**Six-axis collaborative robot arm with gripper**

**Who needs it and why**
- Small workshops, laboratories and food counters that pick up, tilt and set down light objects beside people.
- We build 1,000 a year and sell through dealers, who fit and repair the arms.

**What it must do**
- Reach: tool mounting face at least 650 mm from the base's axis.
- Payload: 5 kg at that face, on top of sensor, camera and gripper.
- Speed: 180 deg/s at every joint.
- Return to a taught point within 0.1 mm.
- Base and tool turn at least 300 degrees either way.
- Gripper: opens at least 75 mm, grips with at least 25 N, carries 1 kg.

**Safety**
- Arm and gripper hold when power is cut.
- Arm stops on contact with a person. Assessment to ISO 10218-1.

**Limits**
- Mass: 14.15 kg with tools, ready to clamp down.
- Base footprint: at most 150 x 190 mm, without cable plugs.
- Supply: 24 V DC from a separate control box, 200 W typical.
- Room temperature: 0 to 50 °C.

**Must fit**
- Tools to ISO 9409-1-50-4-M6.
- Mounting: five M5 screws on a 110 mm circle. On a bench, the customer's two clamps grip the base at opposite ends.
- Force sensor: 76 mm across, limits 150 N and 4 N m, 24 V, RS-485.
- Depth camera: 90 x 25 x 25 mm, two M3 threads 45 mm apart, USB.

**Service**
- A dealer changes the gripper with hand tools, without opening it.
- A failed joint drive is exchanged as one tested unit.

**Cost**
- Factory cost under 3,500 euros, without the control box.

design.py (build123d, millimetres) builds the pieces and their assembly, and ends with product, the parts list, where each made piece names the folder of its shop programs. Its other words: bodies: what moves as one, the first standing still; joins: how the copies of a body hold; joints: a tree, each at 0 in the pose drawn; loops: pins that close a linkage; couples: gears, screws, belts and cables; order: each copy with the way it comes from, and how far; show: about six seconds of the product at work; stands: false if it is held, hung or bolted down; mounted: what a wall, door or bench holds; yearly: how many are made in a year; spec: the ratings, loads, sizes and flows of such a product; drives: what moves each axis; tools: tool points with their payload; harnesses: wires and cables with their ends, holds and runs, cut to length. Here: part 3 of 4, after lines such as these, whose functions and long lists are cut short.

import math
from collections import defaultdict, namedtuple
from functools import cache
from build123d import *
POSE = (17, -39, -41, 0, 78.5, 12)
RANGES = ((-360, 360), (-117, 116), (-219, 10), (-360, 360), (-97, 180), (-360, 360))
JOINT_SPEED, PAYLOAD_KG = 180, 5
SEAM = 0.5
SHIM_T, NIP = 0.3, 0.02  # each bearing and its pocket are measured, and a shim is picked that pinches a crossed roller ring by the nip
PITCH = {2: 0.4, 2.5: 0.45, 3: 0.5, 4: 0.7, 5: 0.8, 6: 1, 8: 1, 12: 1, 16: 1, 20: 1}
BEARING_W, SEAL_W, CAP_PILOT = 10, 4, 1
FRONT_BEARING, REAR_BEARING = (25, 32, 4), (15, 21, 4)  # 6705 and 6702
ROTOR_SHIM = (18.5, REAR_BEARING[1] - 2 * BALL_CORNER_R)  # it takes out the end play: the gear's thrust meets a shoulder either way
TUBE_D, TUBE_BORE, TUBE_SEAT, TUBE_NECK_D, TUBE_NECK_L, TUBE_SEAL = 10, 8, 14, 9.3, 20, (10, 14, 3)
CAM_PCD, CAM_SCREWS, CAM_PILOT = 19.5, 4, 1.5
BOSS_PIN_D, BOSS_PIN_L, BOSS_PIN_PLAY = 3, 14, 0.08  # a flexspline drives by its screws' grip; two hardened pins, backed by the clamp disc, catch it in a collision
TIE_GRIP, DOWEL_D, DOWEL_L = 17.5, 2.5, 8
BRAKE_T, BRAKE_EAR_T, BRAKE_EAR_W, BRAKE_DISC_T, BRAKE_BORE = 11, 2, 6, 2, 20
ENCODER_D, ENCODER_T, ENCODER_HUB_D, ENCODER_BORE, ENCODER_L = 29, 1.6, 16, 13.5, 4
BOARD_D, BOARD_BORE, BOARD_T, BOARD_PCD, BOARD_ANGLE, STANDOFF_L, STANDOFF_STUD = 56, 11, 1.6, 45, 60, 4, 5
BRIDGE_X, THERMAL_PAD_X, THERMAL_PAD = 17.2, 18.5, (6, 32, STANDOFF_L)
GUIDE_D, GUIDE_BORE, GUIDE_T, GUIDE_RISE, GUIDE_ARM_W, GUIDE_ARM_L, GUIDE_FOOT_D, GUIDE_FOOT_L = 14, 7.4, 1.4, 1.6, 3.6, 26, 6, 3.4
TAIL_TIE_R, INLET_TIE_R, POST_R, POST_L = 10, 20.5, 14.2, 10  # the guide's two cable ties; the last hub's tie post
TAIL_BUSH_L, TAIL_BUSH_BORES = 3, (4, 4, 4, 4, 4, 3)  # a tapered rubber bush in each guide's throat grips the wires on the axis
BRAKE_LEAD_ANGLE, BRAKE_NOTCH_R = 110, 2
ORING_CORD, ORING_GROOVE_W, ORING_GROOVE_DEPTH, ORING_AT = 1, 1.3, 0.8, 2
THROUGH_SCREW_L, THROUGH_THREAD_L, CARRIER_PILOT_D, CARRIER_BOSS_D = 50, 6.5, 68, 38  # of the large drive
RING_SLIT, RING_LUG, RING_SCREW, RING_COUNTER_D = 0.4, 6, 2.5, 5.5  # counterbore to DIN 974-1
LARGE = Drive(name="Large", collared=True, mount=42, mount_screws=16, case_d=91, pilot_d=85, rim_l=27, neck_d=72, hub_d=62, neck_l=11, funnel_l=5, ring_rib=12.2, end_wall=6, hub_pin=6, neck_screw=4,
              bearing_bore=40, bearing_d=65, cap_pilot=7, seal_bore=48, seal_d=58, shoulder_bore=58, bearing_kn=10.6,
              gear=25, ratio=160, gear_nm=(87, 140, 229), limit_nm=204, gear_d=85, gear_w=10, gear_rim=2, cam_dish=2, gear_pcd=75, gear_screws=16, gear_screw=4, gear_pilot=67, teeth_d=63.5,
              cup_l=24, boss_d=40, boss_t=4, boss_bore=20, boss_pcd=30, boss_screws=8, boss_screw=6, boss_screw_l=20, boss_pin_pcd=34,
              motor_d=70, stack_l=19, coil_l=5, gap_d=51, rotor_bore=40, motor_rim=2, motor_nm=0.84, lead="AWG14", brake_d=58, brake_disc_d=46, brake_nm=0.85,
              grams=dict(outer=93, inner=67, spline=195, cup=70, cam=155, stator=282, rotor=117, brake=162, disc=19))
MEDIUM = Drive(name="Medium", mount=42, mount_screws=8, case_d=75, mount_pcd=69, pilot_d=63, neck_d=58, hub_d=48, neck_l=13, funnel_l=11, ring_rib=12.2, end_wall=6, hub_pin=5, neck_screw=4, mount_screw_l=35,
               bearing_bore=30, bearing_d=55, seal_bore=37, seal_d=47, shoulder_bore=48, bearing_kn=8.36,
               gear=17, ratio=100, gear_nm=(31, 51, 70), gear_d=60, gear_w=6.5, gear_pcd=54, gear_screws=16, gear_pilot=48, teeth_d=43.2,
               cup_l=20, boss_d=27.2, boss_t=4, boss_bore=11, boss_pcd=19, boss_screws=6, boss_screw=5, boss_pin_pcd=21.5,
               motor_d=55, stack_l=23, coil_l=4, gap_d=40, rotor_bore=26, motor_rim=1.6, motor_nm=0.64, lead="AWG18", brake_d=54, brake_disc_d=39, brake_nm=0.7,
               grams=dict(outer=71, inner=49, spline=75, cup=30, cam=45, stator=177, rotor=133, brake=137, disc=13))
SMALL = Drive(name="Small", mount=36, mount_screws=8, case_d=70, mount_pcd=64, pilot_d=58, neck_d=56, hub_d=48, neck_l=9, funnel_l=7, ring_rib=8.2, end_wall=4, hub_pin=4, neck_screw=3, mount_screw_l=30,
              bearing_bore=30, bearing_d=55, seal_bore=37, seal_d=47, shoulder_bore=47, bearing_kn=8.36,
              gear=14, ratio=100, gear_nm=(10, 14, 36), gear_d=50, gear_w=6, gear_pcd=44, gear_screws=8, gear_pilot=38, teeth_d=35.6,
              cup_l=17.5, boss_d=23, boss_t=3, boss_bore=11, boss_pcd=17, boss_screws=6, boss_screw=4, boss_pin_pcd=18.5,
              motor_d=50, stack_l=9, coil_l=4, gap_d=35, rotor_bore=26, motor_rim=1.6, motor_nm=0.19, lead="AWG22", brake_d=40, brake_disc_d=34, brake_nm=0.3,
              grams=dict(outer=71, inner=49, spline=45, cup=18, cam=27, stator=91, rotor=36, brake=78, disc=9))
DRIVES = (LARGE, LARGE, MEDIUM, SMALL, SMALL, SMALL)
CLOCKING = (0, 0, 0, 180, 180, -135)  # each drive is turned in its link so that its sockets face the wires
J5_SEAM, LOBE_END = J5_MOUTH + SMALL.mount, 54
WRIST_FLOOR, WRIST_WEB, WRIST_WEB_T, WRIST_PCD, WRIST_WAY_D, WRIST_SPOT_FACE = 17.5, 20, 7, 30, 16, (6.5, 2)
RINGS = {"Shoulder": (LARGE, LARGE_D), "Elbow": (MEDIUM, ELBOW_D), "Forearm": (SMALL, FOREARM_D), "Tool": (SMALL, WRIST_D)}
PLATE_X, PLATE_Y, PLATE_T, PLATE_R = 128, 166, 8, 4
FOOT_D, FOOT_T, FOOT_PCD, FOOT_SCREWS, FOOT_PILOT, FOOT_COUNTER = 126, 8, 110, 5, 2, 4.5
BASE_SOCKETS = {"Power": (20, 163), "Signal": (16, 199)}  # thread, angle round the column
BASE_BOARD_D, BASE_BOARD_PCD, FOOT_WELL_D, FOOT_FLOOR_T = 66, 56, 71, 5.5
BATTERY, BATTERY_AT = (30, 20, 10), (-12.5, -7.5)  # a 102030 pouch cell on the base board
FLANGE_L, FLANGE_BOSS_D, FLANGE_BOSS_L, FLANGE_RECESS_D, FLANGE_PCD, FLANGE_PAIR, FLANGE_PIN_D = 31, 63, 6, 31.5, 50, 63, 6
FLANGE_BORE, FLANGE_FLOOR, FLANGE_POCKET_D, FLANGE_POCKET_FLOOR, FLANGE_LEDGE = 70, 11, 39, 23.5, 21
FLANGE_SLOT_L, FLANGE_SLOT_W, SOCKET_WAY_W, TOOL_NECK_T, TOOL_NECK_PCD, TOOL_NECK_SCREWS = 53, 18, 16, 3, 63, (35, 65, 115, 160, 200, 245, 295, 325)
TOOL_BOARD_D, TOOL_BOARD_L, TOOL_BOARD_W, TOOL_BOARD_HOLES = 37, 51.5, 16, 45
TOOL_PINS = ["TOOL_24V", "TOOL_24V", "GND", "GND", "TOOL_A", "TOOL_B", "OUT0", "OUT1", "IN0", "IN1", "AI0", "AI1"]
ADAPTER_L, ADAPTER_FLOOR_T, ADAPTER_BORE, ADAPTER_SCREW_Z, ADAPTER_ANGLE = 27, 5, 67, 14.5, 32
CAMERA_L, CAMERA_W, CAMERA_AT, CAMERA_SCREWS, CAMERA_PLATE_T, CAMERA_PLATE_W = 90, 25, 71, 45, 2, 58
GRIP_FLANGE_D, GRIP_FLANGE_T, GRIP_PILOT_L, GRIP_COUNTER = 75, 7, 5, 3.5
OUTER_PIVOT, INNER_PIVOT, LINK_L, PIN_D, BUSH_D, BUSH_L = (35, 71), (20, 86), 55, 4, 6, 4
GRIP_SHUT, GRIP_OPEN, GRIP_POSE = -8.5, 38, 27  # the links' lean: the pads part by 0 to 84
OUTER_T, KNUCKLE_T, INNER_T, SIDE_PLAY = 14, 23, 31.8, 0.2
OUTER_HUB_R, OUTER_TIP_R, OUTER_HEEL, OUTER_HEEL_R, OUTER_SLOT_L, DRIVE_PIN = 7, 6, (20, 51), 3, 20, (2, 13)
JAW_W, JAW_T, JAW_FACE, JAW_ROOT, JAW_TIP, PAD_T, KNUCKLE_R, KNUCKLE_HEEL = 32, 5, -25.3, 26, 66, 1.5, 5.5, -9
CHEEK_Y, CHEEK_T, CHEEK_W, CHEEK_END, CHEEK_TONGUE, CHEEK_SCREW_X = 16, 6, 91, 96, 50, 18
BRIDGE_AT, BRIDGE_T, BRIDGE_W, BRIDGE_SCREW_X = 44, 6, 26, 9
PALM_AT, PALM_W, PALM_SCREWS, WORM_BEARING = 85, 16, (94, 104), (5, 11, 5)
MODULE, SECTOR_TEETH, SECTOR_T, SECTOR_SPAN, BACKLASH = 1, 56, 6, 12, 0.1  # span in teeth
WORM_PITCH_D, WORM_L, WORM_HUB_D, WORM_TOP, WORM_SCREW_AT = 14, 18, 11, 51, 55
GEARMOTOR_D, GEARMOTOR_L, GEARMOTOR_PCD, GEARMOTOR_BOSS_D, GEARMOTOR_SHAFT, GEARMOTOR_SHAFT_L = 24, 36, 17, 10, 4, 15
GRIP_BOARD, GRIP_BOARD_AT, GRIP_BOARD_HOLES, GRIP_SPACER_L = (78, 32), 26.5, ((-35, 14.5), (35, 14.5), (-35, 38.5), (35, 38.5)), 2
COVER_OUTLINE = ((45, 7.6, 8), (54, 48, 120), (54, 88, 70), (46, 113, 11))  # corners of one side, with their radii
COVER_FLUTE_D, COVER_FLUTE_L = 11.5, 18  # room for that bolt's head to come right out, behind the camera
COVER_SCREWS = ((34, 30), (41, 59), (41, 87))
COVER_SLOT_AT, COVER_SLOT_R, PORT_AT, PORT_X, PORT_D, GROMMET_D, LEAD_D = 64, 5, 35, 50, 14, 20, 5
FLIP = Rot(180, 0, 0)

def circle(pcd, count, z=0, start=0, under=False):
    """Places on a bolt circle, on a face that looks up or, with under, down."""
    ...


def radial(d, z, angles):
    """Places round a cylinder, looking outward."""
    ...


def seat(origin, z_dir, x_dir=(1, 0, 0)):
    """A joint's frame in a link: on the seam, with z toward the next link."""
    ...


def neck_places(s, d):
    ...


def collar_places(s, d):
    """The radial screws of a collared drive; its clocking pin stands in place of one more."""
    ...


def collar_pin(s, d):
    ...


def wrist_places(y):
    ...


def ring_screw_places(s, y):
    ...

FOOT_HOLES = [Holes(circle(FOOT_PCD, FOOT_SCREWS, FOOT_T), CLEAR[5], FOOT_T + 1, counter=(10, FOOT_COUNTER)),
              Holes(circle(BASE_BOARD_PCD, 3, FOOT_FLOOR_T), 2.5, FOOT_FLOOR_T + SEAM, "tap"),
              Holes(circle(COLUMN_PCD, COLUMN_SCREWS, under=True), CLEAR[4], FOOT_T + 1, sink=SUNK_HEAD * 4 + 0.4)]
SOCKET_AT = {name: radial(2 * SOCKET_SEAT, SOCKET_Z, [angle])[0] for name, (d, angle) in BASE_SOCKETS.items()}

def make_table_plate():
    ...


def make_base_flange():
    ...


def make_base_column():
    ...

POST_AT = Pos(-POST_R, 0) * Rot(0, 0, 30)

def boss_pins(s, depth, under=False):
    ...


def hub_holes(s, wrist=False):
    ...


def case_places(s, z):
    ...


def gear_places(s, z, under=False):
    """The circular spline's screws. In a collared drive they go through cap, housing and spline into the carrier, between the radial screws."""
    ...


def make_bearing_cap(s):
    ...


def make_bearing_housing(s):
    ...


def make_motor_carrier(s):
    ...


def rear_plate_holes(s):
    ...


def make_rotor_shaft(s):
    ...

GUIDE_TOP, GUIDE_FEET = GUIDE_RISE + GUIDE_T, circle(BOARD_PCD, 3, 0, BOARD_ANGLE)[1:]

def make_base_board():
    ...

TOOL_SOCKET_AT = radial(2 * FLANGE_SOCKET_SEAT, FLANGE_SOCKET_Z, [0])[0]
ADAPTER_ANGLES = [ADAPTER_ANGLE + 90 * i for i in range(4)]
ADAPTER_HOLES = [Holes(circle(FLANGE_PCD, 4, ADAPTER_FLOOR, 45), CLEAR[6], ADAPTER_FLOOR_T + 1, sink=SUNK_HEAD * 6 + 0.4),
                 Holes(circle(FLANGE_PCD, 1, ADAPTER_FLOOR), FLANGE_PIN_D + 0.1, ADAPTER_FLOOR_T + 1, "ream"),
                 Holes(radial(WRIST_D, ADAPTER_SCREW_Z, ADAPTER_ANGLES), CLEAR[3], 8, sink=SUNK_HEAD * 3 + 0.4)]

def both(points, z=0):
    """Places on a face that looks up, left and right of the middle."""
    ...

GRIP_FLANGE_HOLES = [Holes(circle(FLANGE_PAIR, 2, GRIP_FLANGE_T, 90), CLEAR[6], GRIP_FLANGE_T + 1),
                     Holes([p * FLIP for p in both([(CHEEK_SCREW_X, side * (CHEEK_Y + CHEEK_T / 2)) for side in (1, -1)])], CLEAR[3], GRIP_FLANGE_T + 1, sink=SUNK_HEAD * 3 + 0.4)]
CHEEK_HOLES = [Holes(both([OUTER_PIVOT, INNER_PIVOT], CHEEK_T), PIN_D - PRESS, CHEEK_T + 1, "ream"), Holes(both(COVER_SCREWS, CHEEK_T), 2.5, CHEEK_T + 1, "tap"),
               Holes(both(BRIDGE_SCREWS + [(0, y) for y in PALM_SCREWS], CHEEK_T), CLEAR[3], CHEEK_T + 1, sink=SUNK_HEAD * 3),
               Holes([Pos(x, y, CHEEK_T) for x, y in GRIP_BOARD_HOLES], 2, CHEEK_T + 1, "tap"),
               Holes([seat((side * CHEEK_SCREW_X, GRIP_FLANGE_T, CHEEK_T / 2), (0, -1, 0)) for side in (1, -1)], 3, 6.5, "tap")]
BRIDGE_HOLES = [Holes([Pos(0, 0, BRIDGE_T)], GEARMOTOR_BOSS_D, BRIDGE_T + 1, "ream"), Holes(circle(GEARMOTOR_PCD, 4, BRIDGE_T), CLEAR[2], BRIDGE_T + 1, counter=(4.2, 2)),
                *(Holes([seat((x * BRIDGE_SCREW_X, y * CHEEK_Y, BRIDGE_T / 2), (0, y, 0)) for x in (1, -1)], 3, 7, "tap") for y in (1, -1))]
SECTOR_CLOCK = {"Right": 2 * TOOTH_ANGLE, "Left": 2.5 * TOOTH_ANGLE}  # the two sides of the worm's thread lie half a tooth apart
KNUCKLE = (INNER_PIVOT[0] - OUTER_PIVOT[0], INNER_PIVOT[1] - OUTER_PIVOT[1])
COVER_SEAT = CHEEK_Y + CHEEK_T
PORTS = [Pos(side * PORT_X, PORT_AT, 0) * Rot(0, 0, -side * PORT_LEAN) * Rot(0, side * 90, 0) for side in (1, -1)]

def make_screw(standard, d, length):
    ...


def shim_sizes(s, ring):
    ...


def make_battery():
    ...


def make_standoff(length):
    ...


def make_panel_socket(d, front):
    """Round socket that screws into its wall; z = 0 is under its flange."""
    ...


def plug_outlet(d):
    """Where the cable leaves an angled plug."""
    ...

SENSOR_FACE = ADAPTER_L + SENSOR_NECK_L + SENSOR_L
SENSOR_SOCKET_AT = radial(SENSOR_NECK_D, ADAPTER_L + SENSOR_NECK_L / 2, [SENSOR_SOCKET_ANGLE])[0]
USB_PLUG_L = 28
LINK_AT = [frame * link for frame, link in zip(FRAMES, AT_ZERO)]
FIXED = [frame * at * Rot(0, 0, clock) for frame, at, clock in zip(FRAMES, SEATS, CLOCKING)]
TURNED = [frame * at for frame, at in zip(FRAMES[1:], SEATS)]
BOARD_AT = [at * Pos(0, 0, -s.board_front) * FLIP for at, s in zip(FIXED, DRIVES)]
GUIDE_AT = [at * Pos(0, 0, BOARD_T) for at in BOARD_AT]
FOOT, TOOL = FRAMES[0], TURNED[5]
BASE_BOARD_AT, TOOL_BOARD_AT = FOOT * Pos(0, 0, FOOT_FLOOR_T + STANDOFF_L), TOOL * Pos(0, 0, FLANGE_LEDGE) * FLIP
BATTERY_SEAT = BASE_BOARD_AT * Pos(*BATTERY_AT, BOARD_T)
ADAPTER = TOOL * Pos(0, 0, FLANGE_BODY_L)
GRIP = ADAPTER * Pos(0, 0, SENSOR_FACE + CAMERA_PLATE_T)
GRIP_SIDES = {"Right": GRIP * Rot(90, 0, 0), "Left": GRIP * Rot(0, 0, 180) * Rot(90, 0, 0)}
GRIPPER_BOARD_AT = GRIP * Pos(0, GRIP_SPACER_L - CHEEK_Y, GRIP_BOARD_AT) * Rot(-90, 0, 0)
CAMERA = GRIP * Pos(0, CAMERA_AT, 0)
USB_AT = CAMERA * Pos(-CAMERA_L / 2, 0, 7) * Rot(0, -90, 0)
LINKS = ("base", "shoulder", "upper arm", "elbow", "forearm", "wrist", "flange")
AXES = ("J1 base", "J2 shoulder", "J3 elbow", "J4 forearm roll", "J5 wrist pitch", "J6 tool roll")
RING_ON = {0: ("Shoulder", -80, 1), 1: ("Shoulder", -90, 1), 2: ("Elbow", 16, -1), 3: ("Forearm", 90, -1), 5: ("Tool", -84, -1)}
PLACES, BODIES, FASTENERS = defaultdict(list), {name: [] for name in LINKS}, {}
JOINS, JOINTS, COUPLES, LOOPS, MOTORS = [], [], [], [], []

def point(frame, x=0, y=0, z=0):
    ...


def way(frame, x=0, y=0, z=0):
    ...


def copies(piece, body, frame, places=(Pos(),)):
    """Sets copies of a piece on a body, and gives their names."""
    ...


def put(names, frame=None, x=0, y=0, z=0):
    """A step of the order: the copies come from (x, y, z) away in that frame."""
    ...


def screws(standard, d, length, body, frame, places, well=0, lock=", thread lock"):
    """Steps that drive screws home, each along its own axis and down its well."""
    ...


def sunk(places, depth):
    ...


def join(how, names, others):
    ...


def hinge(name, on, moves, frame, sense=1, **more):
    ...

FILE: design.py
def drive_steps(k):
    """The groups that build the cartridge of one joint aside, and the steps that screw it into its link."""
    s, at, out, tag = DRIVES[k], FIXED[k], TURNED[k], f"J{k + 1}"
    case, output, spin = LINKS[k], LINKS[k + 1], f"{tag} rotor"
    one = lambda piece, body, depth=0: copies(piece, body, (out if body == output else at) * Pos(0, 0, -depth))
    sized = lambda piece, body, depth=0: one(f"{s.name} {piece}", body, depth)
    bearing = f"{s.bearing_bore}x{s.bearing_d}"
    housing, cap, carrier, shaft = sized("bearing housing", case), sized("bearing cap", case), sized("motor carrier", case), sized("rotor shaft", spin)
    hub = one("Wrist output hub", output) if k == 4 else sized("output hub", output)
    cup, cam, stator, rotor = sized("flexspline", output), sized("wave generator", spin), sized("motor stator", case), sized("motor rotor", spin)
    front = one("Front bearing inner ring", spin, s.ball_back) + one("Front bearing outer ring", case, s.ball_back)
    rear = one("Rear bearing inner ring", spin, s.carrier_back) + one("Rear bearing outer ring", case, s.carrier_back)
    join("press", [front[0], rear[0]], shaft)
    hinge(AXES[k], case, output, at * Pos(0, 0, -s.bearing_front - BEARING_W / 2), range=[end - POSE[k] for end in RANGES[k]])
    hinge(spin, case, spin, at * Pos(0, 0, -s.stack_front))
    COUPLES.append({"follows": spin, "drive": AXES[k], "ratio": -s.ratio, "between": cam + cup, "unit": True})
    MOTORS.append({"joint": AXES[k], "by": stator + rotor, "rated": s.rated, "peak": s.peak, "speed": JOINT_SPEED, "brake": True})
    posts = lambda depth: circle(BOARD_PCD, 3, -depth, BOARD_ANGLE, under=True)
    brake = sized("brake body", case, s.brake_front)
    pin_holes = hub_holes(s, k == 4)[3]
    hub_pins = copies(f"{s.name} hub pin", output, out, sunk(pin_holes.places, pin_holes.depth))
    gear = [put(housing),
            put(one(f"Bearing shim {bearing} outer", case, s.bearing_back + SHIM_T), at, z=20),
            put(one(f"Crossed roller bearing {bearing} outer ring", case, s.bearing_back) + one(f"Crossed roller bearing {bearing} inner ring", output, s.bearing_back), at, z=20),
            put(one(f"Bearing shim {bearing} inner", output, s.bearing_front + NIP), at, z=10),
            put(cap, at, z=10),
            put(join("press", one(f"Lip seal {s.seal_bore}x{s.seal_d}", case, s.bearing_front), cap), at, z=10),
            put(hub, at, z=35),
            put(join("press", hub_pins, hub), at, z=15),
            put(join("press", copies("Flexspline pin", output, out, boss_pins(s, s.cup_front + s.boss_t - SEAM)), hub), at, z=-35),
            put(sized("clamp disc", output), at, z=-35),
            put(cup, at, z=-35),
            *screws("ISO4762", s.boss_screw, s.boss_screw_l, output, out, circle(s.boss_pcd, s.boss_screws, -s.cup_front - s.boss_t, under=True)),
            put(sized("circular spline", case), at, z=-15)]
    if s.collared:
        pin = at * collar_pin(s, s.pilot_d)[0]
        gear.insert(1, put(join("press", copies("Clocking pin", case, pin * Pos(0, 0, DOWEL_D - DOWEL_L)), housing), pin, z=10))
        closing = screws("ISO4762", s.gear_screw, THROUGH_SCREW_L, case, at, gear_places(s, -s.head_seat), s.head_seat - s.cap_front)
        mounting = [put([f"@{tag} drive"], at, z=100), *screws("ISO10642", 3, 8, case, at, sunk(collar_places(s, s.case_d), 0.2))]
    else:
        mount, tie = case_places(s, -s.head_seat)
        gear += [*screws("ISO4762", s.gear_screw, 12, case, at, gear_places(s, -s.gear_back, True)), put(sized("O-ring", case, s.flange_back + ORING_AT + ORING_GROOVE_W / 2), at, z=-35)]
        closing = screws("ISO4762", 3, 22, case, at, tie)
        dowel = copies("Clocking pin", case, at, circle(s.mount_pcd, 1, 3 - s.mount - DOWEL_L, s.dowel_angle))
        mounting = [put(join("press", dowel, [f"{SHELL_NAMES[k]}-1"]), at, z=10), put([f"@{tag} drive"], at, z=90), *screws("ISO4762", 3, s.mount_screw_l, case, at, mount)]
    spindle = [put(shaft), put(join("glue", rotor, shaft), at, z=-60), put(front, at, z=15), put(rear, at, z=-25),
               put(join("press", copies("Tube seal", spin, at * Pos(0, 0, -s.shaft_front) * FLIP), shaft), at, z=10)]
    motor = [put(carrier),
             put(join("glue", stator, carrier), at, z=-40),
             put([f"@{tag} spindle"], at, z=-50),
             put(one("Rotor shim", case, s.carrier_back + SHIM_T), at, z=-20),
             put(sized("rear plate", case), at, z=-25),
             put(brake + sized("brake disc", spin, s.brake_front), at, z=-20),
             *screws("ISO4762", 2, 8, case, at, sunk(rear_plate_holes(s)[0].places, -BRAKE_EAR_T), BRAKE_T),
             put(cam, at, z=35),
             *screws("ISO4762", 3, 10, spin, at, circle(CAM_PCD, CAM_SCREWS, -s.gear_front - 0.3)),
             put(copies("Drive board standoff", case, at, posts(s.brake_front + BRAKE_T)), at, z=-10),
             put(join("glue", one("Encoder ring", spin, s.shaft_back), shaft), at, z=-10)]
    cartridge = [put([f"@{tag} gear"]),
                 put([f"@{tag} motor"], at, z=-40),
                 *closing,
                 put(join("glue", sized("cable tube", output), hub), at, z=-110),
                 *([put(join("glue", copies("Thermal pad", case, BOARD_AT[k] * Pos(THERMAL_PAD_X, 0)), brake), at, z=-10)] if s is not SMALL else []),
                 put(copies("Drive board", case, BOARD_AT[k]), at, z=-15),
                 put(copies("Cable guide", case, GUIDE_AT[k]), at, z=-15),
                 *screws("ISO7380", 2.5, 4, case, GUIDE_AT[k], circle(BOARD_PCD, 1, 0, BOARD_ANGLE)),
                 *screws("ISO7380", 2.5, 8, case, GUIDE_AT[k], sunk(GUIDE_FEET, -GUIDE_FOOT_L)),
                 put(join("press", copies(f"Tail bush {TAIL_BUSH_BORES[k]}", case, BOARD_AT[k]), [f"Cable guide-{k + 1}"]), at, z=-10)]
    return [{"group": f"{tag} {name}", "steps": steps} for name, steps in (("gear", gear), ("spindle", spindle), ("motor", motor), ("drive", cartridge))], mounting


def ring_steps(k):
    """The first half is laid on from the free side and swung round; the second closes the ring."""
    name, angle, side = RING_ON[k]
    at = FIXED[k] * Rot(0, 0, angle - CLOCKING[k])
    housing = [copy for copy in BODIES[LINKS[k]] if ("bearing cap" if DRIVES[k].collared else "bearing housing") in copy]
    second, first = [put(join("clamp", copies(f"{name} ring {half} half", LINKS[k], at), housing), at, y=45 * side) for half in ("front", "rear")][::side]
    pair = screws("ISO4762", RING_SCREW, 12, LINKS[k], at, ring_screw_places(DRIVES[k], RING_LUG), 36)
    return [first | {"turn": {"at": point(at), "axis": way(at, z=1), "angle": 180}}, second, *pair]


def socket_step(name, body, at, wall):
    """A socket is tightened with its wires still unplugged, and its thread is bonded with high-strength thread lock, so that undoing a plug can't turn it."""
    return put(join("glue", copies(f"{name} socket", body, at), [wall]), at, z=15)


def base_steps():
    """The first drive goes into the column while that is still open below, where the base board is then plugged in."""
    cartridge, mounting = drive_steps(0)
    column = [put(copies("Base column", "base", LINK_AT[0])), *(socket_step(name, "base", LINK_AT[0] * at, "Base column-1") for name, at in SOCKET_AT.items())]
    foot = [put(copies("Base flange", "base", FOOT)),
            put(copies("Base board standoff", "base", FOOT, FOOT_HOLES[1].places), FOOT, z=10),
            put(copies("Base board", "base", BASE_BOARD_AT), FOOT, z=10),
            *screws("ISO7380", 2.5, 4, "base", BASE_BOARD_AT, circle(BASE_BOARD_PCD, 3, BOARD_T)),
            put(join("glue", copies("Backup battery", "base", BATTERY_SEAT), ["Base board-1"]), FOOT, z=15),  # on acrylic foam tape
            put(["@column"], FOOT, z=30),
            *screws("ISO10642", 4, 16, "base", FOOT, sunk(FOOT_HOLES[2].places, 0.2))]
    return [put(copies("Table plate", "base", FOOT)), *cartridge, {"group": "column", "steps": column + mounting}, {"group": "foot", "steps": foot}, put(["@foot"], FOOT, z=30),
            *screws("ISO4762", 5, 10, "base", FOOT, sunk(FOOT_HOLES[0].places, FOOT_COUNTER))]


def link_steps(k):
    """Puts link k on the hub of the drive before it."""
    s, at = DRIVES[k - 1], TURNED[k - 1]
    shell = put(copies(SHELL_NAMES[k], LINKS[k], LINK_AT[k]), at, z=40)
    if k < 5:
        neck = screws("ISO10642", s.neck_screw, 2 * s.neck_screw + 4, LINKS[k], at, neck_places(s, s.neck_d), 20)
        return [shell, *neck, *ring_steps(k - 1)]
    return [put(join("glue", copies("Wrist ring", "forearm", FIXED[4] * Pos(0, 0, -s.mount)), ["Small motor carrier-2"]), at, z=40), shell,
            *screws("ISO4762", 3, 10, "wrist", at, wrist_places(WRIST_WEB + WRIST_WEB_T - WRIST_SPOT_FACE[1]), 32)]


def flange_steps():
    flange = [put(copies("Tool flange", "flange", TOOL)),
              put(copies("Tool board", "flange", TOOL_BOARD_AT), TOOL, z=-30),
              *screws("ISO4762", 2, 6, "flange", TOOL_BOARD_AT, circle(TOOL_BOARD_HOLES, 2, BOARD_T, 90)),
              socket_step("Tool", "flange", TOOL * TOOL_SOCKET_AT, "Tool flange-1"),
              put(copies("Tool neck", "flange", TOOL), TOOL, z=-20),
              *screws("ISO4762", 3, 8, "flange", TOOL, circle(TOOL_NECK_PCD, TOOL_NECK_SCREWS, FLANGE_FLOOR - TOOL_NECK_T, under=True))]
    post = [put(copies("Tie post", "flange", TOOL * POST_AT), TOOL, z=15), *screws("ISO7380", 2.5, 4, "flange", TOOL * POST_AT, [Pos(0, 0, POST_L)])]
    return [*post, {"group": "tool flange", "steps": flange}, put(["@tool flange"], TOOL, z=25), *screws("ISO10642", 3, 10, "flange", TOOL, neck_places(SMALL, SMALL.neck_d)), *ring_steps(5)]


def finger_steps(side):
    """One parallelogram, built aside; then the steps that hang it between the cheeks."""
    flat, lean, name = GRIP_SIDES[side], Rot(0, 0, -GRIP_POSE), side.lower()
    outer_at, inner_at = flat * Pos(OUTER_PIVOT) * lean, flat * Pos(INNER_PIVOT) * lean
    finger_at = outer_at * Pos(0, LINK_L) * lean.inverse()
    outer, inner, finger = f"{name} outer link", f"{name} inner link", f"{name} finger"
    outer_link, inner_link, jaw = copies("Outer link", outer, outer_at), copies("Inner link", inner, inner_at), copies("Finger", finger, finger_at)
    sector = copies(f"{side} worm wheel sector", outer, outer_at * Rot(0, 0, SECTOR_CLOCK[side]))
    hinge(outer, "flange", outer, outer_at, -1)
    hinge(inner, "flange", inner, inner_at, -1)
    hinge(finger, outer, finger, finger_at, -1)
    LOOPS.append({"between": [finger, inner], "at": point(finger_at, *KNUCKLE), "axis": way(flat, z=1)})
    COUPLES.append({"follows": outer, "drive": "gripper", "ratio": -1 / SECTOR_TEETH, "between": sector + ["Worm-1"]})

    def bushed(link, body, at, width):
        return [put(link), *(put(join("press", copies("Pivot bush", body, at, [Pos(0, y, face * (width - BUSH_L) / 2 - BUSH_L / 2) for y in (0, LINK_L)]), link), at, z=8 * face) for face in (1, -1))]

    def pin(length, body, at, holders, middle=0):
        names = copies(f"Pin {PIN_D}x{length}", body, at * Pos(0, 0, middle - length / 2))
        return put(join("press", names, holders), at, z=math.copysign(length + 5, middle))

    cheeks, stub = sorted(["Gripper cheek-1", "Gripper cheek-2"], reverse=side == "Left"), COVER_SEAT - 5
    linkage = [*bushed(outer_link, outer, outer_at, OUTER_T),
               put(sector, outer_at, x=-40),
               pin(OUTER_T, outer, outer_at * Pos(DRIVE_PIN), outer_link),
               put(jaw, flat, y=30),
               pin(24, finger, finger_at, jaw),
               put([f"@{inner}"], inner_at, x=-30),
               pin(32, finger, finger_at * Pos(KNUCKLE), jaw),
               put(join("glue", copies("Finger pad", finger, finger_at * Pos(JAW_FACE, (JAW_ROOT + JAW_TIP) / 2) * Rot(0, -90, 0)), jaw), flat, x=-10)]
    return ([{"group": inner, "steps": bushed(inner_link, inner, inner_at, INNER_T)}, {"group": finger, "steps": linkage}],
            [put([f"@{finger}"], flat, x=60), pin(45, "flange", outer_at, cheeks), pin(10, "flange", inner_at, cheeks[:1], stub), pin(10, "flange", inner_at, cheeks[1:], -stub)])


def gripper_steps():
    hinge("gripper", "flange", "worm", GRIP * Pos(0, 0, OUTER_PIVOT[1]), range=[SECTOR_TEETH * (GRIP_POSE - lean) for lean in (GRIP_OPEN, GRIP_SHUT)])
    spun, bridge, palm = GRIP * Rot(0, 0, -SECTOR_TEETH * GRIP_POSE), GRIP * Pos(0, 0, BRIDGE_AT), GRIP * Pos(0, 0, PALM_AT)
    motor = copies("Gripper gear motor", "flange", bridge) + copies("Gripper gear motor shaft", "worm", spun * Pos(0, 0, BRIDGE_AT))
    MOTORS.append({"joint": "gripper", "by": motor, "rated": 0.15, "peak": 0.3, "speed": 3600, "brake": False})  # at the worm, which locks itself
    worm, cheeks = copies("Worm", "worm", spun * Pos(0, 0, OUTER_PIVOT[1])), [flat * Pos(0, 0, CHEEK_Y) for flat in GRIP_SIDES.values()]
    # The bearing is pressed on first, while the worm stands on its hub on the anvil.
    spindle = [put(worm), put(join("press", copies("Worm bearing inner ring", "worm", palm), worm) + copies("Worm bearing outer ring", "flange", palm), GRIP, z=10)]
    drive = [put(copies("Motor bridge", "flange", bridge)),
             put(motor, GRIP, z=-25),
             *screws("ISO4762", 2, 8, "flange", bridge, sunk(BRIDGE_HOLES[1].places, 2)),
             put(["@worm spindle"], GRIP, z=15),
             *screws("ISO4026", 3, 4, "worm", spun, radial(WORM_HUB_D, WORM_SCREW_AT, [0])),
             put(copies("Palm block", "flange", palm), GRIP, z=10)]
    (right, hang_right), (left, hang_left) = finger_steps("Right"), finger_steps("Left")
    board_holes = lambda z: [Pos(x, GRIP_BOARD_AT - y, z) for x, y in GRIP_BOARD_HOLES]
    covers = [[put(copies("Gripper cover", "flange", flat), flat, z=30),
               *screws("ISO4762", 2.5, 6, "flange", flat, both(COVER_SCREWS, COVER_SEAT + 1.5), 10, ", nylon patch")] for flat in GRIP_SIDES.values()]
    frame = [put(copies("Gripper cheek", "flange", cheeks[0])),
             put(copies("Board spacer", "flange", GRIPPER_BOARD_AT, board_holes(-GRIP_SPACER_L)), GRIP, y=5),
             put(copies("Gripper board", "flange", GRIPPER_BOARD_AT), GRIP, y=10),
             *screws("ISO4762", 2, 8, "flange", GRIPPER_BOARD_AT, board_holes(BOARD_T)),
             put(["@gripper drive"], GRIP, y=30),
             *screws("ISO10642", 3, 12, "flange", cheeks[0], CHEEK_HOLES[2].places),
             put(copies("Gripper cheek", "flange", cheeks[1]), GRIP, y=20),
             *screws("ISO10642", 3, 12, "flange", cheeks[1], CHEEK_HOLES[2].places),
             *hang_right, *hang_left,
             put(copies("Gripper flange", "flange", GRIP), GRIP, z=-15),
             *screws("ISO10642", 3, 12, "flange", GRIP, sunk(GRIP_FLANGE_HOLES[1].places, 0.2)),
             *covers[0], put(copies("Grommet", "flange", GRIP_SIDES["Right"], PORTS), GRIP, y=30), *covers[1]]
    return [{"group": "worm spindle", "steps": spindle}, {"group": "gripper drive", "steps": drive}, *right, *left, {"group": "gripper", "steps": frame}]


def gripper_bolt(place, length=16):
    """It is laid into the cover's flute from the side, and then screwed home."""
    return {"put": screws("ISO7380", 6, length, "flange", GRIP, [place])[0]["put"],
            "path": [way(GRIP * place, z=length + SEAM), way(GRIP * place, x=COVER_FLUTE_D), way(GRIP * place, z=2 * COVER_OUTLINE[-1][1])]}


def tool_steps():
    """The gripper comes closed and tested, and goes on and off by its two bolts and two plugs."""
    camera = [put(copies("Camera plate", "flange", GRIP * Pos(0, 0, -CAMERA_PLATE_T))),
              put(copies("Depth camera", "flange", CAMERA) + copies("Depth camera window", "flange", CAMERA * Pos(0, 0, CAMERA_W - 1)), GRIP, z=10),
              *screws("ISO7380", 3, 5, "flange", CAMERA, circle(CAMERA_SCREWS, 2, -CAMERA_PLATE_T, under=True))]
    sockets = {"Tool": TOOL * TOOL_SOCKET_AT, "Sensor": ADAPTER * SENSOR_SOCKET_AT}
    return [put(join("press", copies("Flange pin", "flange", TOOL, circle(FLANGE_PCD, 1, FLANGE_L - 6)), ["Tool flange-1"]), TOOL, z=10),  # m6 in H7, a tap fit; the sensor shuts it in
            put(copies("Sensor adapter", "flange", ADAPTER), TOOL, z=20),
            *screws("ISO10642", 6, 12, "flange", ADAPTER, sunk(ADAPTER_HOLES[0].places, 0.2)),
            put(copies("Force sensor", "flange", ADAPTER), TOOL, z=25),
            *screws("ISO10642", 3, 12, "flange", ADAPTER, sunk(ADAPTER_HOLES[2].places, 0.2)),
            {"group": "camera", "steps": camera}, *gripper_steps(),
            put(["@camera"], TOOL, z=15), put(["@gripper"], TOOL, z=40),
            *(gripper_bolt(place) for place in circle(FLANGE_PAIR, 2, GRIP_FLANGE_T - GRIP_COUNTER, 90)),
            *(put(copies(f"{name} plug", "flange", at) + copies(f"{name} plug nut", "flange", at), at, z=15) for name, at in sockets.items()),
            put(join("press", copies("USB plug", "flange", USB_AT), ["Depth camera-1"]), USB_AT, z=12),  # the socket's springs hold it
            *(put(copies(f"{name} plug", "base", LINK_AT[0] * at), LINK_AT[0] * at, z=15) for name, at in SOCKET_AT.items())]


SHELL_NAMES = ("Base column", "Shoulder", "Upper arm", "Elbow", "Forearm", "Wrist housing")
ORDER = base_steps()
for number in range(1, 6):
    ORDER += link_steps(number) + sum(drive_steps(number), [])
WRIST_CAP_AT = LINK_AT[5] * seat((0, LOBE_END, 0), (0, 1, 0))
ORDER += [put(join("snap", copies("Wrist cap", "wrist", WRIST_CAP_AT), ["Wrist housing-1"]), WRIST_CAP_AT, z=12), *flange_steps(), *tool_steps()]


# +24V: from the control box, 8.3 A as a rule and 20.8 A for moments, by the power socket to the base board's 10 A slow fuse, then from drive board to drive
#   board in two AWG20 PTFE wires a pole (14 A) and XT30 plugs (15 A). The stop button, its contactor and the braking resistor are in the box:
#   at a stop the motors brake the arm, then the contactor cuts this rail, and the six brakes close.
# Each motor hangs on the bridge of its own drive board, which gives 15.7 A a lead without end and 34 A for a second; the board reads its code disc directly.
# BRAKE_24V: behind a 1 A fuse on each drive board, 0.7 A for 0.2 s to open that joint's brake, then pulsed down to 0.2 A.
# AUX_24V: behind a 2.5 A fuse on the last drive board, to the tool board.
# TOOL_24V: 1.8 A behind the tool board's 2 A fuse, by two pins a pole of the tool socket to the gripper board (gear motor, Hall sensors) and on to the force sensor.
# VBAT: 3.7 V, 0.06 mA from the backup battery to the turn counters; the base board charges it with 0.115 A, between 0 and 45 C only.
# ARM and TOOL: RS-485, each on a twisted pair of its own; SGND is their reference and carries no motor current. The camera takes 5 V, 0.7 A from its own USB cable.

HARNESSES = []
BUS_WIRES = (("ARM_A", "green"), ("ARM_B", "yellow"), ("TOOL_A", "blue"), ("TOOL_B", "white"), ("SGND", "grey"), ("VBAT", "orange"))
LEAD_CORES = (("+24V", "brown"), ("GND", "blue"), ("TOOL_A", "white"), ("TOOL_B", "black"))
FUSE_AMPS, BUNDLE_D, PAIR_D = 10, 4.4, 1.4


def loop(r, first, last, turns, start):
    """Points of a loose coil round the z axis, from one height to another."""
    count = round(8 * abs(turns))
    return [tuple(Vector(r, 0, first + (last - first) * k / count).rotate(Axis.Z, start + 360 * turns * k / count)) for k in range(count + 1)]


# A drive's tail is tied to its own cable guide and gripped by the bush in the guide's throat, so that the bend there lies still and the twist starts on the axis.
# Through J1, J4 and J6 it goes as loose wires, and then lies in a loop round the axis, which opens and closes and shares their full turn.
# It is tied again to the next drive's guide, and is long enough to be plugged and tied outside the link. Its way through each link, by points:
THROUGH = ([(0, 0, -112), (4, 6, -104), *loop(27, -103, -78, -3.25, 20), (4, -40, -66), (0, -43, -40)],
           [(0, 86, 2), (2, 100, 22), (22, 102, 60), (16, 100, 100), (-14, 75, 132), (-22, 25, 120), (-10, -18, 130), (10, -14, 175), (18, -32, 214), (36, -52, 240)],
           [(0, 68, 115), (4, 82, 98), (22, 84, 66), (14, 84, 24), (-8, 72, -14), (6, 46, 0), (22, 38, 22)],
           [(0, 0, 169), (4, 6, 162), *loop(25, 161, 145, -3.125, 20), (18, -30, 136), (22, -52, 118), (4, -66, 96), (-22, -68, 76), (-16, -70, 50), (0, -72, 34)],
           [(0, 28, 0), (4, 38, -8), (18, 39, -12), (24, 39, 6), (10, 39, 24), (-10, 37, 42), (-20, 30, 56)])
FREE_LENGTHS = {
    "Power inlet": (70,), "Signal inlet": (70,), "Base lead": (85, 52), "Base bus": 90, "Battery lead": (22,),
    "J1 motor": (20,), "J1 brake": (24,), "J1 tail": (15, 13, 790, 52),
    "J2 motor": (20,), "J2 brake": (24,), "J2 tail": (15, 13, 580, 52),
    "J3 motor": (19,), "J3 brake": (24,), "J3 tail": (15, 13, 380, 52),
    "J4 motor": (19,), "J4 brake": (25,), "J4 tail": (15, 13, 830, 52),
    "J5 motor": (19,), "J5 brake": (25,), "J5 tail": (15, 13, 265, 52),
    "J6 motor": (19,), "J6 brake": (25,), "J6 tail": (15, 13, 278, 60), "Flange bus": 58, "Soldered bus": 15, "Plugged bus": 18,
    "Tool socket": (32,), "Gripper motor": (27,), "Gripper Hall sensors": (25,), "Gripper lead": (159, 7, 24), "Sensor lead": (230, 7, 24),
    "Camera cable": (210,), "Power cable": (125,), "Signal cable": (130,),
}


def points(frame, *spots):
    return [point(frame, *spot) for spot in spots]


def on_board(board, ref, **more):
    return {"board": board, "ref": ref, **more}


def on_unit(copy, by, frame, **more):
    """An end that leaves a unit along the frame's z, with its pins along y."""
    return {"on": copy, "by": by, "at": point(frame), "out": way(frame, z=1), "row": way(frame, y=1), **more}


def solder_cups(copy, frame, pcd, count):
    back = frame * Pos(0, 0, -8) * FLIP
    return on_unit(copy, "solder", back, pins={str(k): point(back * place) for k, place in enumerate(circle(pcd, count), 1)})


def run(name, *stops):
    """From end a to end b, with the free length behind each end and hold."""
    lengths = iter(FREE_LENGTHS[name])
    return [v for stop in ("a", *stops) for v in ([stop, next(lengths)] if isinstance(stop, str) else [stop])] + ["b"]


def pin_for_pin(first, last, wires, skip=(0, 0)):
    return [[net, f"{first}.{pin + skip[0]}", f"{last}.{pin + skip[1]}", size, amps] for pin, (net, size, amps) in enumerate(wires, 1)]


def harness(name, after, first, last, via, wires, cover=None):
    HARNESSES.append({"name": name, "after": after, "ends": {"a": first, "b": last}, "runs": [{"via": run(name, *via), **({"cover": cover} if cover else {})}],
                      "wires": pin_for_pin("a", "b", wires)})


def supply_wires(first, last, pins=(1, 2, 3, 4)):
    """Two wires a pole, which share the solder cups of an XT30 plug."""
    return [[net, f"{first}.{pin}", f"{last}.{cup}", f"AWG20 {colour} PTFE flex", FUSE_AMPS / 2] for pin, (net, cup, colour) in zip(pins, [("GND", 1, "black")] * 2 + [("+24V", 2, "red")] * 2)]


def bus_pairs(first, last):
    """Each bus is two PTFE wires, twisted with a lay of 15 mm and without a jacket."""
    cores = [[net, str(pin), str(pin), colour, 0.05] for pin, (net, colour) in enumerate(BUS_WIRES, 1)]
    return [{"kind": "2x0.05 twisted pair PTFE torsion robot cable", "d": PAIR_D, "from": first, "to": last, "cores": cores[k:k + 2]} for k in (0, 2)]


def bus_wires(count=6):
    """The single wires beside the two pairs."""
    return pin_for_pin("bus a", "bus b", [(net, f"AWG28 {colour} PTFE flex", 0.05) for net, colour in BUS_WIRES[4:count]], (4, 4))


def phases(size, amps):
    return [(net, f"{size} {colour} PTFE", amps) for net, colour in zip("UVW", ("yellow", "red", "black"))]


def joint_wiring(k):
    """Motor and brake leads of a drive."""
    s, at, tag, board = DRIVES[k], BOARD_AT[k], f"J{k + 1}", f"Drive board-{k + 1}"
    stator, brake = (next(copy for copy in BODIES[LINKS[k]] if part in copy) for part in ("motor stator", "brake body"))
    coils, notch = at * Pos(s.lead_r, 0, s.stack_back + s.coil_l - s.board_front) * Rot(0, 0, 180), at * Rot(0, 0, BRAKE_LEAD_ANGLE)
    harness(f"{tag} motor", board, on_unit(stator, "lead", coils, pitch=2.6), on_board(board, "J5", out=way(at, z=-1)), [], phases(s.lead, s.amps))
    harness(f"{tag} brake", board, on_unit(brake, "lead", notch * radial(s.brake_d, -8, [0])[0], pitch=1.2), on_board(board, "J6"),
            [*points(notch, (max(s.brake_d / 2 + 3.5, 27.3), 0, -1), (26.5, 0, 4.5)), point(at, -5, 23.2, 4)], [("BRAKE_24V", "AWG28 red PTFE", 0.7), ("BRAKE_N", "AWG28 blue PTFE", 0.7)])


def guide_tie(k, x, y):
    """A tie on an arm of drive k's cable guide, with the wires heading for the axis."""
    return {"tie": f"Cable guide-{k + 1}", "at": point(GUIDE_AT[k], x, y, GUIDE_TOP + BUNDLE_D / 2), "along": way(GUIDE_AT[k], *-Vector(x, y).normalized())}


def tail_start(k):
    """What the six tails share: they are soldered to a drive's board, tied to its guide, and go through its cable tube."""
    s, at, board = DRIVES[k], BOARD_AT[k], f"Drive board-{k + 1}"
    bush = next(copy for copy in BODIES[LINKS[k]] if "Tail bush" in copy)
    tail = {"name": f"J{k + 1} tail", "after": bush, "ends": {"a": on_board(board, "J3"), "bus a": on_board(board, "J4")},
            "holds": {"first tie": guide_tie(k, -TAIL_TIE_R, 0), "throat": {"by": bush, "at": point(at, z=TAIL_BUSH_L / 2), "along": way(at, z=-1)}},
            "cables": bus_pairs("bus a", "bus b"), "runs": [["bus a", FREE_LENGTHS["Soldered bus"], point(at, -17, -3, 6.5), "first tie"]]}
    HARNESSES.append(tail)
    return tail, [point(at, -17, 3, 6.5), "first tie", "throat", point(at, z=-s.board_front / 2)]


def plug_in(lead, k):
    """Ends a lead at the two sockets of drive k, and gives the last stops of its supply."""
    at, board = BOARD_AT[k], f"Drive board-{k + 1}"
    lead["ends"] |= {"b": on_board(board, "J1", fitted_in_place=True), "bus b": on_board(board, "J2", fitted_in_place=True)}
    lead["holds"]["last tie"] = guide_tie(k, 0, -INLET_TIE_R)
    lead["runs"].append(["last tie", FREE_LENGTHS["Plugged bus"], point(at, -4, -13, 6), "bus b"])
    return ["last tie", *points(at, (4, -13, 6.5), (13, -4, 6.5), (16, 9, 5.5), (11, 14.5, 4.2))]


def link_wiring(k):
    """The tail of drive k. It is drawn through the next link as that is put on; where its joint turns little, it wears a braid."""
    tail, via = tail_start(k)
    stops = run(tail["name"], *via, *points(LINK_AT[k + 1], *THROUGH[k]), *plug_in(tail, k + 1))
    first, last = stops.index("throat"), stops.index("last tie")
    tail["runs"] += [stops[:first + 1], {"via": stops[first:last + 1], **({"cover": "braid"} if RANGES[k][1] < 360 else {})}, stops[last:]]
    tail["wires"] = supply_wires("a", "b") + bus_wires()

def flange_wiring():
    """The last tail loops in the hollow of the tool neck, is tied to a post on its hub, and is plugged into the tool board."""
    tail, via = tail_start(5)
    coil = points(TOOL, (0, 0, -10), (-2.5, -2, -3), (-4, -8, 2.5)) + points(TOOL * Pos(5, 0), *loop(15, 5.5, 8.5, 1.625, -90))
    to_supply, to_bus = points(TOOL, (-13, -10, 7), (-7, -19, 6.5), (6, -20, 6.5), (12, -14, 6.5), (6, -11, 6.5)), points(TOOL, (-7, -7, 9), (5, -6, 10), (13, 1, 9), (13, 10, 8), (6, 14, 8))
    tail["ends"] |= {"b": on_board("Tool board-1", "J1", fitted_in_place=True), "bus b": on_board("Tool board-1", "J2", fitted_in_place=True)}
    tail["holds"]["last tie"] = {"tie": "Tie post-1", "at": point(TOOL, 3.8 - POST_R, 0, POST_L - 2), "along": way(TOOL, y=-1)}
    tail["runs"] += [run(tail["name"], *via, *coil, "last tie", *to_supply), ["last tie", FREE_LENGTHS["Flange bus"], *to_bus, "bus b"]]
    tail["wires"] = [["GND", "a.1", "b.1", "AWG24 black PTFE flex", 1.8], ["AUX_24V>+24V", "bus a.7", "b.2", "AWG24 red PTFE flex", 1.8], *bus_wires(5)]


def base_wiring():
    at = BASE_BOARD_AT
    harness("Power inlet", "Power socket-1", solder_cups("Power socket-1", LINK_AT[0] * SOCKET_AT["Power"], 9, 4), on_board("Base board-1", "J1"), points(at, (-24, 6, 19), (-8, 2, 15), (3, 10, 18), (7, 16, 19)),
            [(net, f"AWG18 {colour} PTFE", 4.2) for net, colour in (("GND", "black"), ("GND", "black"), ("VIN", "red"), ("VIN", "red"))])
    harness("Signal inlet", "Signal socket-1", solder_cups("Signal socket-1", LINK_AT[0] * SOCKET_AT["Signal"], 8, 6), on_board("Base board-1", "J2"), points(at, (-22, -8, 19), (-6, -6, 15), (2, -14, 16), (7, -20, 16)), [])
    HARNESSES[-1] |= {"cables": bus_pairs("a", "b"), "wires": pin_for_pin("a", "b", [("GND", "AWG28 black PTFE", 0.05)] * 2, (4, 4))}
    lead = {"name": "Base lead", "after": "Cable guide-1", "ends": {"a": on_board("Base board-1", "J3"), "bus a": on_board("Base board-1", "J4")}, "holds": {}, "runs": []}
    rise = points(at, (16, 29, 18), (6, 33, 22), (0, 28, 25))
    lead["runs"] += [run("Base lead", *points(at, (16, 0, 18), (27, 8, 17), (25, 22, 17)), *rise, *plug_in(lead, 0)),
                     {"via": ["bus a", FREE_LENGTHS["Base bus"], *points(at, (23, -13, 13), (31, 2, 13), (28, 20, 14)), *rise, "last tie"], "cover": "twisted"}]
    lead["wires"] = supply_wires("a", "b", (1, 2, 4, 5)) + bus_wires()
    HARNESSES.append(lead | {"cables": bus_pairs("bus a", "bus b")})
    harness("Battery lead", "Backup battery-1", on_unit("Backup battery-1", "lead", BATTERY_SEAT * Pos(0, -3) * radial(BATTERY[0], BATTERY[2] - 2, [0])[0], pitch=1.2), on_board("Base board-1", "J5"),
            points(at, (6.5, -10.5, 13), (10, -10.5, 16)), [(net, f"AWG28 {colour} PTFE", 0.12) for net, colour in (("CELL", "red"), ("TS", "white"), ("GND", "black"))])


def outside_lead(name, start, port, ref, via, pins, amps):
    """A black cable that ends in the gripper: its jacket is cut back behind the grommet. pins: for each contact there, those of the far end that feed it."""
    cores = [(net, pin, contact, colour, amps / len(group) if contact < 3 else 0.05) for contact, ((net, colour), group) in enumerate(zip(LEAD_CORES, pins), 1) for pin in group]
    gland = GRIP_SIDES["Right"] * PORTS[port]
    HARNESSES.append({"name": name, "after": "Grommet-2",
                      "ends": {"a": start, "strip": {"by": "strip", "body": "flange", "at": point(gland, z=-5), "along": way(gland, z=-1)}, "b": on_board("Gripper board-1", ref, fitted_in_place=True, keyed="by side")},
                      "holds": {"grommet": {"by": f"Grommet-{port + 1}", "at": point(gland, z=2), "along": way(gland, z=-1)}},
                      "runs": [run(name, *points(TOOL, *via), "grommet", "strip", point(GRIP, 38 - 76 * port, 4, 30))],
                      "cables": [{"kind": f"{len(cores)}x0.1 flex cable", "d": LEAD_D, "from": "a", "to": "strip", "cores": [[net, str(pin), str(k), colour, load] for k, (net, pin, _, colour, load) in enumerate(cores, 1)]}],
                      "wires": [[net, f"strip.{k}", f"b.{contact}", f"0.1 mm2 {colour}", load] for k, (net, _, contact, colour, load) in enumerate(cores, 1)]})


def trailing_lead(name, start, body, frame, via, out, cable):
    """A cable that goes on to the control box or the computer."""
    *bends, end = points(frame, *via)
    HARNESSES.append({"name": name, "ends": {"a": start, "b": {"by": "open", "body": body, "at": end, "out": way(frame, *out)}}, "runs": [run(name, *bends)], "cables": [{"from": "a", "to": "b", **cable}]})


def tool_wiring():
    socket, motor = TOOL * TOOL_SOCKET_AT, "Gripper gear motor-1"
    colours = ("brown", "blue", "white", "green", "pink", "yellow", "black", "grey", "red", "violet", "orange", "white")
    harness("Tool socket", "Tool socket-1", solder_cups("Tool socket-1", socket, 7, 12), on_board("Tool board-1", "J3", fitted_in_place=True), [],
            [(net, f"AWG28 {colour} PTFE", 0.9 if k < 4 else 0.1) for k, (net, colour) in enumerate(zip(TOOL_PINS, colours))])
    harness("Gripper motor", "@gripper drive", on_unit(motor, "lead", GRIP * radial(GEARMOTOR_D - 2, GRIP_BOARD_AT, [30])[0], pitch=1.3), on_board("Gripper board-1", "J3"),
            points(GRIP, (20, 8, GRIP_BOARD_AT)), phases("AWG24", 1.4))
    harness("Gripper Hall sensors", "@gripper drive", on_unit(motor, "lead", GRIP * radial(GEARMOTOR_D - 2, 15, [150])[0], pitch=1), on_board("Gripper board-1", "J4"), points(GRIP, (-19, 7, 15)),
            [(net, f"AWG28 {colour} PTFE", 0.02) for net, colour in zip(("+5V", "GND", "HALL_U", "HALL_V", "HALL_W"), ("red", "black", "yellow", "green", "blue"))])
    outside_lead("Gripper lead", on_unit("Tool socket-1", "M12 12", socket * plug_outlet(12), drawn="Tool plug-1", after="Tool plug-1"), 0, "J1",
                 [(68, 41, 22), (66, 40, 55), (68, 20, 88), (73, 5, 110)], ((1, 2), (3, 4), (5,), (6,)), 1.8)
    outside_lead("Sensor lead", on_unit("Force sensor-1", "M8 4", ADAPTER * SENSOR_SOCKET_AT * plug_outlet(8), drawn="Sensor plug-1", after="Sensor plug-1"), 1, "J2",
                 [(18, -57, 66), (25, -52, 92), (4, -44, 118), (-45, -42, 124), (-78, -24, 122), (-74, -4, 123)], ((1,), (3,), (2,), (4,)), 1.5)
    trailing_lead("Camera cable", on_unit("Depth camera-1", "USB-C", USB_AT * Pos(0, 0, USB_PLUG_L), drawn="USB plug-1"), "flange", CAMERA, [(-105, 0, 22), (-140, 0, 85), (-205, 0, 150)], (0.7, 0, -0.7),
                  {"kind": "black USB cable", "d": 4.5, "amps": 0.7})
    for name, plug, d, kind, amps in (("Power", "M23 4", 8, "4x1.5 flex cable", 8.3), ("Signal", "M17 6", 6, "3x2x0.25 screened twisted pair cable", 0.1)):
        trailing_lead(f"{name} cable", on_unit(f"{name} socket-1", plug, LINK_AT[0] * SOCKET_AT[name] * Pos(0, 0, 44), drawn=f"{name} plug-1"), "base", FOOT * Rot(0, 0, BASE_SOCKETS[name][1]),
                      [(140, 0, 16), (200, 0, d / 2 - PLATE_T + 1)], (-1, 0, 0), {"kind": kind, "d": d, "amps": amps})


base_wiring()
for number in range(6):
    joint_wiring(number)
for number in range(5):
    link_wiring(number)
flange_wiring()
tool_wiring()

# ======== What each piece is

def made(names, material, finish):
    return {name: {"folder": name.lower().replace(" ", "_"), "material": material, "finish": finish} for name in names}


def bought(what, material, finish, grams, threads=None, **more):
    return {"bought": what, "material": material, "finish": finish, "grams": grams, **({"threads": threads} if threads else {}), **more}


def threads(places, d, depth, male=False, start=0):
    return [{"male": male, "d": d, "pitch": PITCH[d], "from": point(p, z=-start), "to": point(p, z=-depth)} for p in places]


def shim(bore, d):
    return bought(f"shim ring {bore:g} x {d:g}, picked at assembly from 0.1 to 0.6 thick in steps of 0.01", "spring steel", "steel", round((d ** 2 - bore ** 2) * SHIM_T / 160, 1))


def drive_pieces(s):
    gear = f"strain wave reducer, high-torque hollow cup component set {s.gear}, {s.ratio} to 1, rated {s.gear_nm[0]} N m, mean {s.gear_nm[1]} N m, peak {s.gear_nm[2]} N m"
    motor = f"frameless torque motor {s.motor_d} x {s.stack_l}, bore {s.rotor_bore}, {s.motor_nm} N m, 24 V"
    brake = f"spring-applied brake {s.brake_nm} N m, 24 V to open, 7 V and 1.4 W to stay open, bore {REAR_BEARING[0]}, {s.brake_d} x {BRAKE_T}"
    rollers, g = f"crossed roller bearing {s.bearing_bore} x {s.bearing_d} x {BEARING_W}, split outer ring, {s.bearing_kn} kN", s.grams
    return {**made([f"{s.name} {piece}" for piece in ("output hub", "bearing cap", "bearing housing")], "aluminium 7075-T6", "aluminium"),
            **made([f"{s.name} motor carrier", f"{s.name} rear plate", f"{s.name} cable tube"], "aluminium 6061-T6", "aluminium"),
            **made([f"{s.name} rotor shaft", f"{s.name} clamp disc"], "alloy steel 42CrMo4", "blackened steel"),
            f"{s.name} circular spline": bought(gear, "ductile iron", "grey steel", g["spline"]),
            f"{s.name} flexspline": bought(gear, "alloy steel", "bright steel", g["cup"]),
            f"{s.name} wave generator": bought(gear, "bearing steel", "bright steel", g["cam"]),
            f"{s.name} motor stator": bought(motor, "laminated silicon steel and copper", "copper", g["stator"]),
            f"{s.name} motor rotor": bought(motor, "steel ring with neodymium magnets", "nickel", g["rotor"]),
            f"{s.name} brake body": bought(brake, "mild steel S235", "zinc steel", g["brake"], threads(circle(BOARD_PCD, 3, -BRAKE_T, BOARD_ANGLE, under=True), 2.5, STANDOFF_STUD + SEAM)),
            f"{s.name} brake disc": bought(brake, "steel hub, aluminium disc with linings", "black linings", g["disc"]),
            f"{s.name} hub pin": {"bought": f"ISO2338 {s.hub_pin}x{s.hub_pin_l}"},
            **{f"Bearing shim {s.bearing_bore}x{s.bearing_d} {ring}": shim(*shim_sizes(s, ring)) for ring in ("inner", "outer")},
            f"Crossed roller bearing {s.bearing_bore}x{s.bearing_d} outer ring": bought(rollers, "bearing steel", "bright steel", g["outer"]),
            f"Crossed roller bearing {s.bearing_bore}x{s.bearing_d} inner ring": bought(rollers, "bearing steel", "bright steel", g["inner"]),
            f"Lip seal {s.seal_bore}x{s.seal_d}": bought(f"shaft seal {s.seal_bore} x {s.seal_d} x {SEAL_W}, NBR", "rubber NBR", "black rubber", 3)}


def ball_bearing(name, number, size, grams):
    return {f"{name} bearing {ring} ring": bought(f"ball bearing {number} 2RS, {size[0]} x {size[1]} x {size[2]}", "bearing steel", "bright steel", grams / 2) for ring in ("inner", "outer")}


def socket_threads(d, front):
    return threads([Pos()], d, 8, True) + threads([FLIP], d, front, True, 2.5)


def standoff(length):
    return bought(f"hexagon standoff M2.5 x {length}, male and female", "brass", "brass", round(0.12 * length + 0.2, 1), threads([Pos()], 2.5, STANDOFF_STUD, True) + threads([Pos(0, 0, length)], 2.5, min(length - 0.5, 6)))


GEARMOTOR = "brushless planetary gear motor 24 mm, 24 V, 600 rpm, 0.15 N m, with Hall encoder"
DEPTH_CAMERA, TOOL_PLUG = "depth camera RealSense D435, USB 5 V", "circular cable plug M12 A, 12 pins, angled, moulded, 30 V, 1.5 A"
SENSOR_PLUG = "circular cable plug M8 A, 4 pins, angled, moulded, 30 V, 3 A"
PIECES = {
    **made(SHELL_NAMES[1:], "aluminium A356", "white paint"),
    **made(["Base column"], "aluminium 6061-T6", "white paint"),
    **made(["Table plate", "Base flange", "Wrist ring", "Tool flange", "Sensor adapter", "Motor bridge",
            *(f"{name} ring {half} half" for name in RINGS for half in ("front", "rear"))], "aluminium 6061-T6", "aluminium"),
    **made(["Wrist output hub", "Tool neck"], "aluminium 7075-T6", "aluminium"),
    **made(["Camera plate"], "aluminium 5052-H32", "aluminium"),
    **made(["Gripper flange", "Gripper cheek", "Palm block", "Outer link", "Inner link", "Finger"], "aluminium 6061-T6", "black anodised"),
    **made(["Worm"], "alloy steel 42CrMo4", "blackened steel"),
    **made(["Right worm wheel sector", "Left worm wheel sector"], "phosphor bronze", "bronze"),
    **made(["Gripper cover", "Wrist cap"], "ABS", "white plastic"),
    **made(["Cable guide"], "PA6", "black plastic"),
    **made(["Finger pad"], "rubber NBR", "dark grey rubber"),
    **made(["Drive board", "Base board", "Tool board", "Gripper board"], "FR4", "green plastic"),
    **drive_pieces(LARGE), **drive_pieces(MEDIUM), **drive_pieces(SMALL),
    **ball_bearing("Front", 6705, FRONT_BEARING, 7), **ball_bearing("Rear", 6702, REAR_BEARING, 4), **ball_bearing("Worm", 685, WORM_BEARING, 2),
    **{f"{s.name} O-ring": {"bought": f"ORING {s.gear_d - 2}x{ORING_CORD}", "material": "rubber NBR"} for s in (MEDIUM, SMALL)},
    "Rotor shim": shim(*ROTOR_SHIM),
    "Tube seal": bought("shaft seal {} x {} x {}, NBR".format(*TUBE_SEAL), "rubber NBR", "black rubber", 0.5),
    "Thermal pad": bought("thermal pad, self-adhesive, 6 W/mK, 4.5 thick before it is squeezed", "silicone", "grey rubber", 1.5),
    "Flexspline pin": bought(f"hardened dowel pin ISO 8734, {BOSS_PIN_D} x {BOSS_PIN_L}", "bearing steel", "bright steel", 0.8),
    "Encoder ring": bought(f"encoder code disc {ENCODER_D} x {ENCODER_BORE}, nonius tracks of 32 and 31 pole pairs on a steel hub", "steel with bonded ferrite", "black rubber", 7),
    "Backup battery": bought("lithium-ion battery 102030, 3.7 V, 0.55 Ah, with protection circuit and 10k NTC thermistor, on leads", "lithium-ion pouch cell", "aluminium", 12),
    "Drive board standoff": standoff(STANDOFF_L),
    "Base board standoff": standoff(STANDOFF_L),
    "Tie post": standoff(POST_L),
    "Board spacer": bought("spacer sleeve 2.2 x 4 x 2", "brass", "brass", 0.15),
    "Clocking pin": {"bought": f"ISO2338 {DOWEL_D}x{DOWEL_L}"},
    "Flange pin": {"bought": f"ISO2338 {FLANGE_PIN_D}x10"},
    **{f"Pin {PIN_D}x{length}": {"bought": f"ISO2338 {PIN_D}x{length}"} for length in (10, OUTER_T, 24, 32, 45)},
    "Pivot bush": bought(f"sintered bronze bush {PIN_D} x {BUSH_D} x {BUSH_L}", "sintered bronze", "bronze", 0.4),
    "Power socket": bought("round screw-in receptacle M20 x 1, 4 solder cups, 60 V, 13 A", "zinc", "nickel", 20, socket_threads(20, 12)),
    "Signal socket": bought("round screw-in receptacle M16 x 1, 6 solder cups, 60 V, 3 A", "zinc", "nickel", 12, socket_threads(16, 12)),
    "Power plug": bought("round cable plug with M20 x 1 coupling nut, 4 pins, 60 V, 13 A", "zinc", "nickel", 30, threads([FLIP], 20, 12, start=4)),
    "Signal plug": bought("round cable plug with M16 x 1 coupling nut, 6 pins, 60 V, 3 A", "zinc", "nickel", 18, threads([FLIP], 16, 12, start=4)),
    "Tool socket": bought("short screw-in receptacle M12 x 1, A-coded, 12 solder cups, 30 V, 1.5 A", "brass", "nickel", 12, socket_threads(12, 10)),
    "Tool plug": bought(TOOL_PLUG, "TPU", "black plastic", 8),
    "Tool plug nut": bought(TOOL_PLUG, "brass", "nickel", 7, threads([FLIP], 12, 10, start=3.5)),
    "Sensor plug": bought(SENSOR_PLUG, "TPU", "black plastic", 3),
    "Sensor plug nut": bought(SENSOR_PLUG, "brass", "nickel", 4, threads([FLIP], 8, 10, start=3.5)),
    "Force sensor": bought("six-axis force and torque sensor 76 mm, 150 N, 4 N m, 24 V, RS-485", "aluminium", "aluminium", 445,
                           threads(circle(FLANGE_PAIR, 2, SENSOR_FACE, 90), 6, 12) + threads(radial(ADAPTER_BORE, ADAPTER_SCREW_Z, ADAPTER_ANGLES), 3, 8) + threads([SENSOR_SOCKET_AT * FLIP], 8, 10, True, 2.5)),
    "Depth camera": bought(DEPTH_CAMERA, "aluminium", "aluminium", 70, threads(circle(CAMERA_SCREWS, 2, under=True), 3, 3.5)),
    "Depth camera window": bought(DEPTH_CAMERA, "glass", "black plastic", 5),
    "USB plug": bought("USB-C plug, moulded on its cable", "PVC", "black plastic", 4),
    "Grommet": bought(f"rubber grommet {LEAD_D} x {PORT_D}", "rubber EPDM", "black rubber", 2),
    **{f"Tail bush {bore}": bought(f"tapered rubber cable bush, slit, {bore} x 8 x {TAIL_BUSH_L}", "rubber EPDM", "black rubber", 0.15) for bore in TAIL_BUSH_BORES},
    "Gripper gear motor": bought(GEARMOTOR, "steel", "steel", 78, threads(circle(GEARMOTOR_PCD, 4), 2, 5)),
    "Gripper gear motor shaft": bought(GEARMOTOR, "steel", "bright steel", 2),
    **{piece: {"bought": f"{standard} M{d}x{length}"} for piece, (standard, d, length) in FASTENERS.items()},
}


def each(piece, shape=None):
    """The copies of a piece, in their places."""
    shape = shape or make_screw(*FASTENERS[piece])
    return [place * shape for place in PLACES[piece]]


if __name__ == "__main__":
    assembly = Compound(children=[
        *each("Table plate", make_table_plate()),  # Table plate
        *each("Base column", make_base_column()),  # Base column
        *each("Power socket", make_panel_socket(20, 12)),  # Power socket
        *each("Signal socket", make_panel_socket(16, 12)),  # Signal socket
        *each("Base flange", make_base_flange()),  # Base flange
        *each("Base board standoff", make_standoff(STANDOFF_L)),  # Base board standoff
        *each("Base board", make_base_board()),  # Base board
        *each("Backup battery", make_battery()),  # Backup battery
        *each("Large bearing housing", make_bearing_housing(LARGE)),  # Large bearing housing
        *each("Large bearing cap", make_bearing_cap(LARGE)),  # Large bearing cap
        *each("Large motor carrier", make_motor_carrier(LARGE)),  # Large motor carrier
        *each("Large rotor shaft", make_rotor_shaft(LARGE)),  # Large rotor shaft
